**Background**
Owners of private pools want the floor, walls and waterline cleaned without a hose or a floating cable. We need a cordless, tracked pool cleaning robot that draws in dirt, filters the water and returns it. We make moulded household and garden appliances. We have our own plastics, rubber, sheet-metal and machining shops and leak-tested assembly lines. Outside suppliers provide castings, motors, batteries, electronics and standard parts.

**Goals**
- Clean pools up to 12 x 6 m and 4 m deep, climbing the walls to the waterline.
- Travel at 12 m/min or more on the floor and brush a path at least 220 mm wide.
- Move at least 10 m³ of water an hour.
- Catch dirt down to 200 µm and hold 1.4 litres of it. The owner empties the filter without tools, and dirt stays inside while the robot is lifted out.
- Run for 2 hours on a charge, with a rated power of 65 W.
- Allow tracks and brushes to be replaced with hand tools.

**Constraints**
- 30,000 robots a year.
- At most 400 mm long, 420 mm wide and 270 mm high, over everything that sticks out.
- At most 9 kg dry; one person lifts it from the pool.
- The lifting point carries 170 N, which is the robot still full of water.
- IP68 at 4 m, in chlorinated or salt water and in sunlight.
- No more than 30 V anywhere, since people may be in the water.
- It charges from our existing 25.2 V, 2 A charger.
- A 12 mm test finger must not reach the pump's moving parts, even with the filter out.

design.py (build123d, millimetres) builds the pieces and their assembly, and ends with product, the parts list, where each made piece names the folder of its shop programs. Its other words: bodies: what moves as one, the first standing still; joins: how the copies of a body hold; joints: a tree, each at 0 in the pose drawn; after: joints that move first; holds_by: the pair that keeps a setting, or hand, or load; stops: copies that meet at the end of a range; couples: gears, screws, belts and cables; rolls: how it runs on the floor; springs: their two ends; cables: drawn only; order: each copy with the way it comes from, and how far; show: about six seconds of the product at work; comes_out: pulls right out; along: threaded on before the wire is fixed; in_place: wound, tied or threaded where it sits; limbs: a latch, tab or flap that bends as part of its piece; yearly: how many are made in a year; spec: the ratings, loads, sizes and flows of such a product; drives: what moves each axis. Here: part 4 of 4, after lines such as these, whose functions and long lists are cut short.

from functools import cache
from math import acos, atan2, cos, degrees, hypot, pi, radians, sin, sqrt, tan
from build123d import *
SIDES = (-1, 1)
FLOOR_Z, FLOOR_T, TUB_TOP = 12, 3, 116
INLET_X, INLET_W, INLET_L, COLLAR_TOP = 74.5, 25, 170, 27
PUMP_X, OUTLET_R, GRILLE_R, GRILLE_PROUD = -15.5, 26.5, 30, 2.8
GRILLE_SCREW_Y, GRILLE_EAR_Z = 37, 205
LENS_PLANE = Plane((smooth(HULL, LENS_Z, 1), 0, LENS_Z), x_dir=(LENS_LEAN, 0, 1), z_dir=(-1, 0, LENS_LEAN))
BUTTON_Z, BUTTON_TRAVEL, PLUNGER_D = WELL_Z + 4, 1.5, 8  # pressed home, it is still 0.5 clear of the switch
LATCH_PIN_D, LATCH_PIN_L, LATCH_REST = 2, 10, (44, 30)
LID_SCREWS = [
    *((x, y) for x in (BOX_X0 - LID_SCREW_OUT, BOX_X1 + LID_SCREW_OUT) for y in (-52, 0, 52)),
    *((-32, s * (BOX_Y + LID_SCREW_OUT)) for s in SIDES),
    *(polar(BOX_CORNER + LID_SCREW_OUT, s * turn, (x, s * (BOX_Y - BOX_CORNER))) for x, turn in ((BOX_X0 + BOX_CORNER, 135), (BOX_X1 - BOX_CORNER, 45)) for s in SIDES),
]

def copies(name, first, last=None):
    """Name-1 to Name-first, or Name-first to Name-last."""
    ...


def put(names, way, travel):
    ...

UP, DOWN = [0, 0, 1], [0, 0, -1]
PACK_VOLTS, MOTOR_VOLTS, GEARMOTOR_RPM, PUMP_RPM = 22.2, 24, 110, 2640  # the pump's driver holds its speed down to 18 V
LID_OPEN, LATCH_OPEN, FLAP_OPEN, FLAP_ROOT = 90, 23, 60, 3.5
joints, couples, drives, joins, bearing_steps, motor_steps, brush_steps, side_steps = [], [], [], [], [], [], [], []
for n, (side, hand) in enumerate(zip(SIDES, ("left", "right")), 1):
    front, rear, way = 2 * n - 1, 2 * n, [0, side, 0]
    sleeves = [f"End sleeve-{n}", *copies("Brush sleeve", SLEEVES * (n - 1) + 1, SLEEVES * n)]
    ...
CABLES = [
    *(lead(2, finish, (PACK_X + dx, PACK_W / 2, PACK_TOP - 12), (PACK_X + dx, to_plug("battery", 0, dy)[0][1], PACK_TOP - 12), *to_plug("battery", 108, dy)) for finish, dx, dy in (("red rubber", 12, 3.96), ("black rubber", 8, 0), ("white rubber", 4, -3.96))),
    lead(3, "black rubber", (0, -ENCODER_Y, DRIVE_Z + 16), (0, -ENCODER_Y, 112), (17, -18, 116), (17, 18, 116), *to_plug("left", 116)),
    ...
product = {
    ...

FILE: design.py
    # Rails: the pack, 22.2 V (25.2 V full), through a 7 A fuse and a transistor to VM; 3.3 V 1 A by a step-down converter from VM or the charger;
    # 3.3 V at 35 uA from the pack for the latch. Battery: plus, minus and thermistor to J1.
    # Charging socket: 25.2 V 2 A through a lid socket to J2, a 3 A fuse, a transistor that a comparator opens below 0 C and above 45 C, and a diode.
    # Track motors: one H-bridge each, limited to 1.15 A, which is the peak torque; motor and Hall encoder share a six-core lead to J3 (left) and J4 (right).
    # Pump motor: a sensorless three-phase driver that holds 2640 rpm, 2.5 A and 3.8 A peak, three cores to J5; it reports speed and current.
    # Power switch: through a lid socket to J6; it toggles a hardware latch, so that a second press drops VM and all drives, whatever the controller does.
    # Status light: the converter's input and two switched returns, through a lid socket to J7. The gyroscope and the radio are on the main board.
    "cables": CABLES,
    "order": [
        {"group": "housing lid", "steps": [
            {"put": ["Housing lid-1"]},
            put(["Bearing outer ring-3", "Bearing inner ring-3"], UP, 40),
            put(["Pump motor-1", "Pump rotor-1"], DOWN, 60), put(copies("Pump screw", 4), UP, 40), put("Shaft seal-3", UP, 35),
            put([*copies("Lid socket", 3), "Test valve-1"], UP, 30), put(copies("Socket nut", 3), DOWN, 20),
            put("Main board-1", DOWN, 70), put(copies("Board screw", 4), DOWN, 20),
        ]},
        {"group": "motor unit", "steps": [
            {"put": ["Motor housing-1"]},
            *bearing_steps,
            {"group": "clamp", "steps": [{"put": ["Battery clamp-1"]}, put("Battery pad-1", DOWN, 35)]},
            put("Battery pack-1", UP, 130), put("@clamp", UP, 120), put(copies("Clamp screw", 2), UP, 130),
            *motor_steps,
            put("Housing gasket-1", UP, 10), put("@housing lid", UP, 85), put(copies("Housing screw", len(LID_SCREWS)), UP, 25),
            put("Pump impeller-1", UP, 20), put("Shaft screw-3", UP, 20), put("Pump duct-1", UP, 45), put(copies("Duct screw", 3), UP, 40),
        ]},
        {"group": "top panel", "steps": [
            {"put": ["Top panel-1"]},
            put(["Outlet grille-1", "Handle pocket-1"], DOWN, 55), put(copies("Panel screw", 7, 10), DOWN, 45),
            put(["Radio window-1", "Charging socket-1"], UP, 45), put(["Power switch-1", "Switch plunger-1"], UP, 45),
            put(copies("Panel nut", 2), DOWN, 30), put("Power button-1", UP, 15),
        ]},
        {"group": "filter lid", "steps": [
            {"put": ["Filter lid-1"]},
            put("Latch spring-1", UP, 25), put("Lid latch-1", UP, 25),
            *({"put": [f"Latch pin-{n}"], "path": [[0, side * (LATCH_PIN_L + 0.5), 0], [0, 0, 15]]} for n, side in enumerate(SIDES, 1)),
        ]},
        {"group": "light", "steps": [{"put": ["Nose lens-1"]}, put("Light board-1", list(-LENS_PLANE.z_dir), 15), {"put": ["Potting-1"], "in_place": "poured"}]},
        {"group": "upper body", "steps": [
            {"put": ["Shell-1"]},
            put("@light", list(-LENS_PLANE.z_dir), 30), put("@filter lid", UP, 75),
            put(copies("Lid hinge", 2), DOWN, 55), put(copies("Hinge screw", 4), DOWN, 65),
            put("@top panel", UP, 50), put(copies("Panel screw", 6), DOWN, 100),
        ]},
        {"group": "basket", "steps": [
            {"put": ["Filter basket-1"]},
            {"put": [*copies("Side filter mesh", 2), *copies("End filter mesh", 2)], "in_place": "poured"},  # laid in the mould, and the frame is shot round them
            put("Inlet flap-1", UP, 110),
            {"group": "basket lid", "steps": [{"put": ["Basket lid-1"]}, put("Lid filter mesh-1", DOWN, 10)]},  # likewise
            put("@basket lid", UP, 25),
        ]},
        {"put": ["Chassis-1"]},
        put([*copies("Drain flap", 2), "Brush support-1"], DOWN, 100), put(copies("Support screw", 2), UP, 40), put([*copies("Float", 2), "Tail float-1"], UP, 140),
        put("Ballast plate-1", UP, 170), put("@motor unit", UP, 160), put(copies("Foot screw", 4), DOWN, 30), put("@basket", UP, 160),
        put(copies("Lead plug", 3), UP, 20),  # on their leads, with the upper body held just above
        put("@upper body", UP, 110), put(copies("Shell screw", 6), DOWN, 190),
        put("Hinge pin-1", [0, -1, 0], 30), put("Hinge pin-2", [0, 1, 0], 30),
        put("Brush cover-1", [-1, 0, 0], 25), put(copies("Brush cover screw", 2), [-1, 0, 0], 30),
        *brush_steps, put("Brush axle-1", [0, -1, 0], 330), *side_steps,
        {"group": "cap", "steps": [{"put": ["Port cap-1"]}, put("Cap gasket-1", DOWN, 15)]}, put("@cap", UP, 20),
    ],
    "show": [
        {"move": {"button": BUTTON_TRAVEL}, "seconds": 0.3},
        {"move": {"button": 0, "inlet flap": FLAP_OPEN}, "light": True, "seconds": 0.3},
        {"move": {"roll": 350, "pump": 3600}, "seconds": 2.2, "steady": True},
        {"move": {"latch": LATCH_OPEN, "inlet flap": 0}, "seconds": 0.4},
        {"move": {"lid": LID_OPEN}, "seconds": 1},
        {"move": {"basket": 170}, "seconds": 1.2},
    ],
    "spec": {
        "size": [360, 372, 240], "grams": 8000, "volts": PACK_VOLTS, "watts": 65, "ip": 68, "run_hours": 2, "depth_m": 4,
        "flows": [{"of": "water", "bar": 0.03, "in": [INLET_X, 0, FLOOR_Z + 2], "out": [PUMP_X + 10, 6, GRILLE_EAR_Z + 5], "open": {"inlet flap": FLAP_OPEN}}],
        "loads": [{"on": "Top panel-1", "newtons": 170, "way": UP, "at": [-82, 0, 235]}],  # lifted by its handle, full of water
    },
}
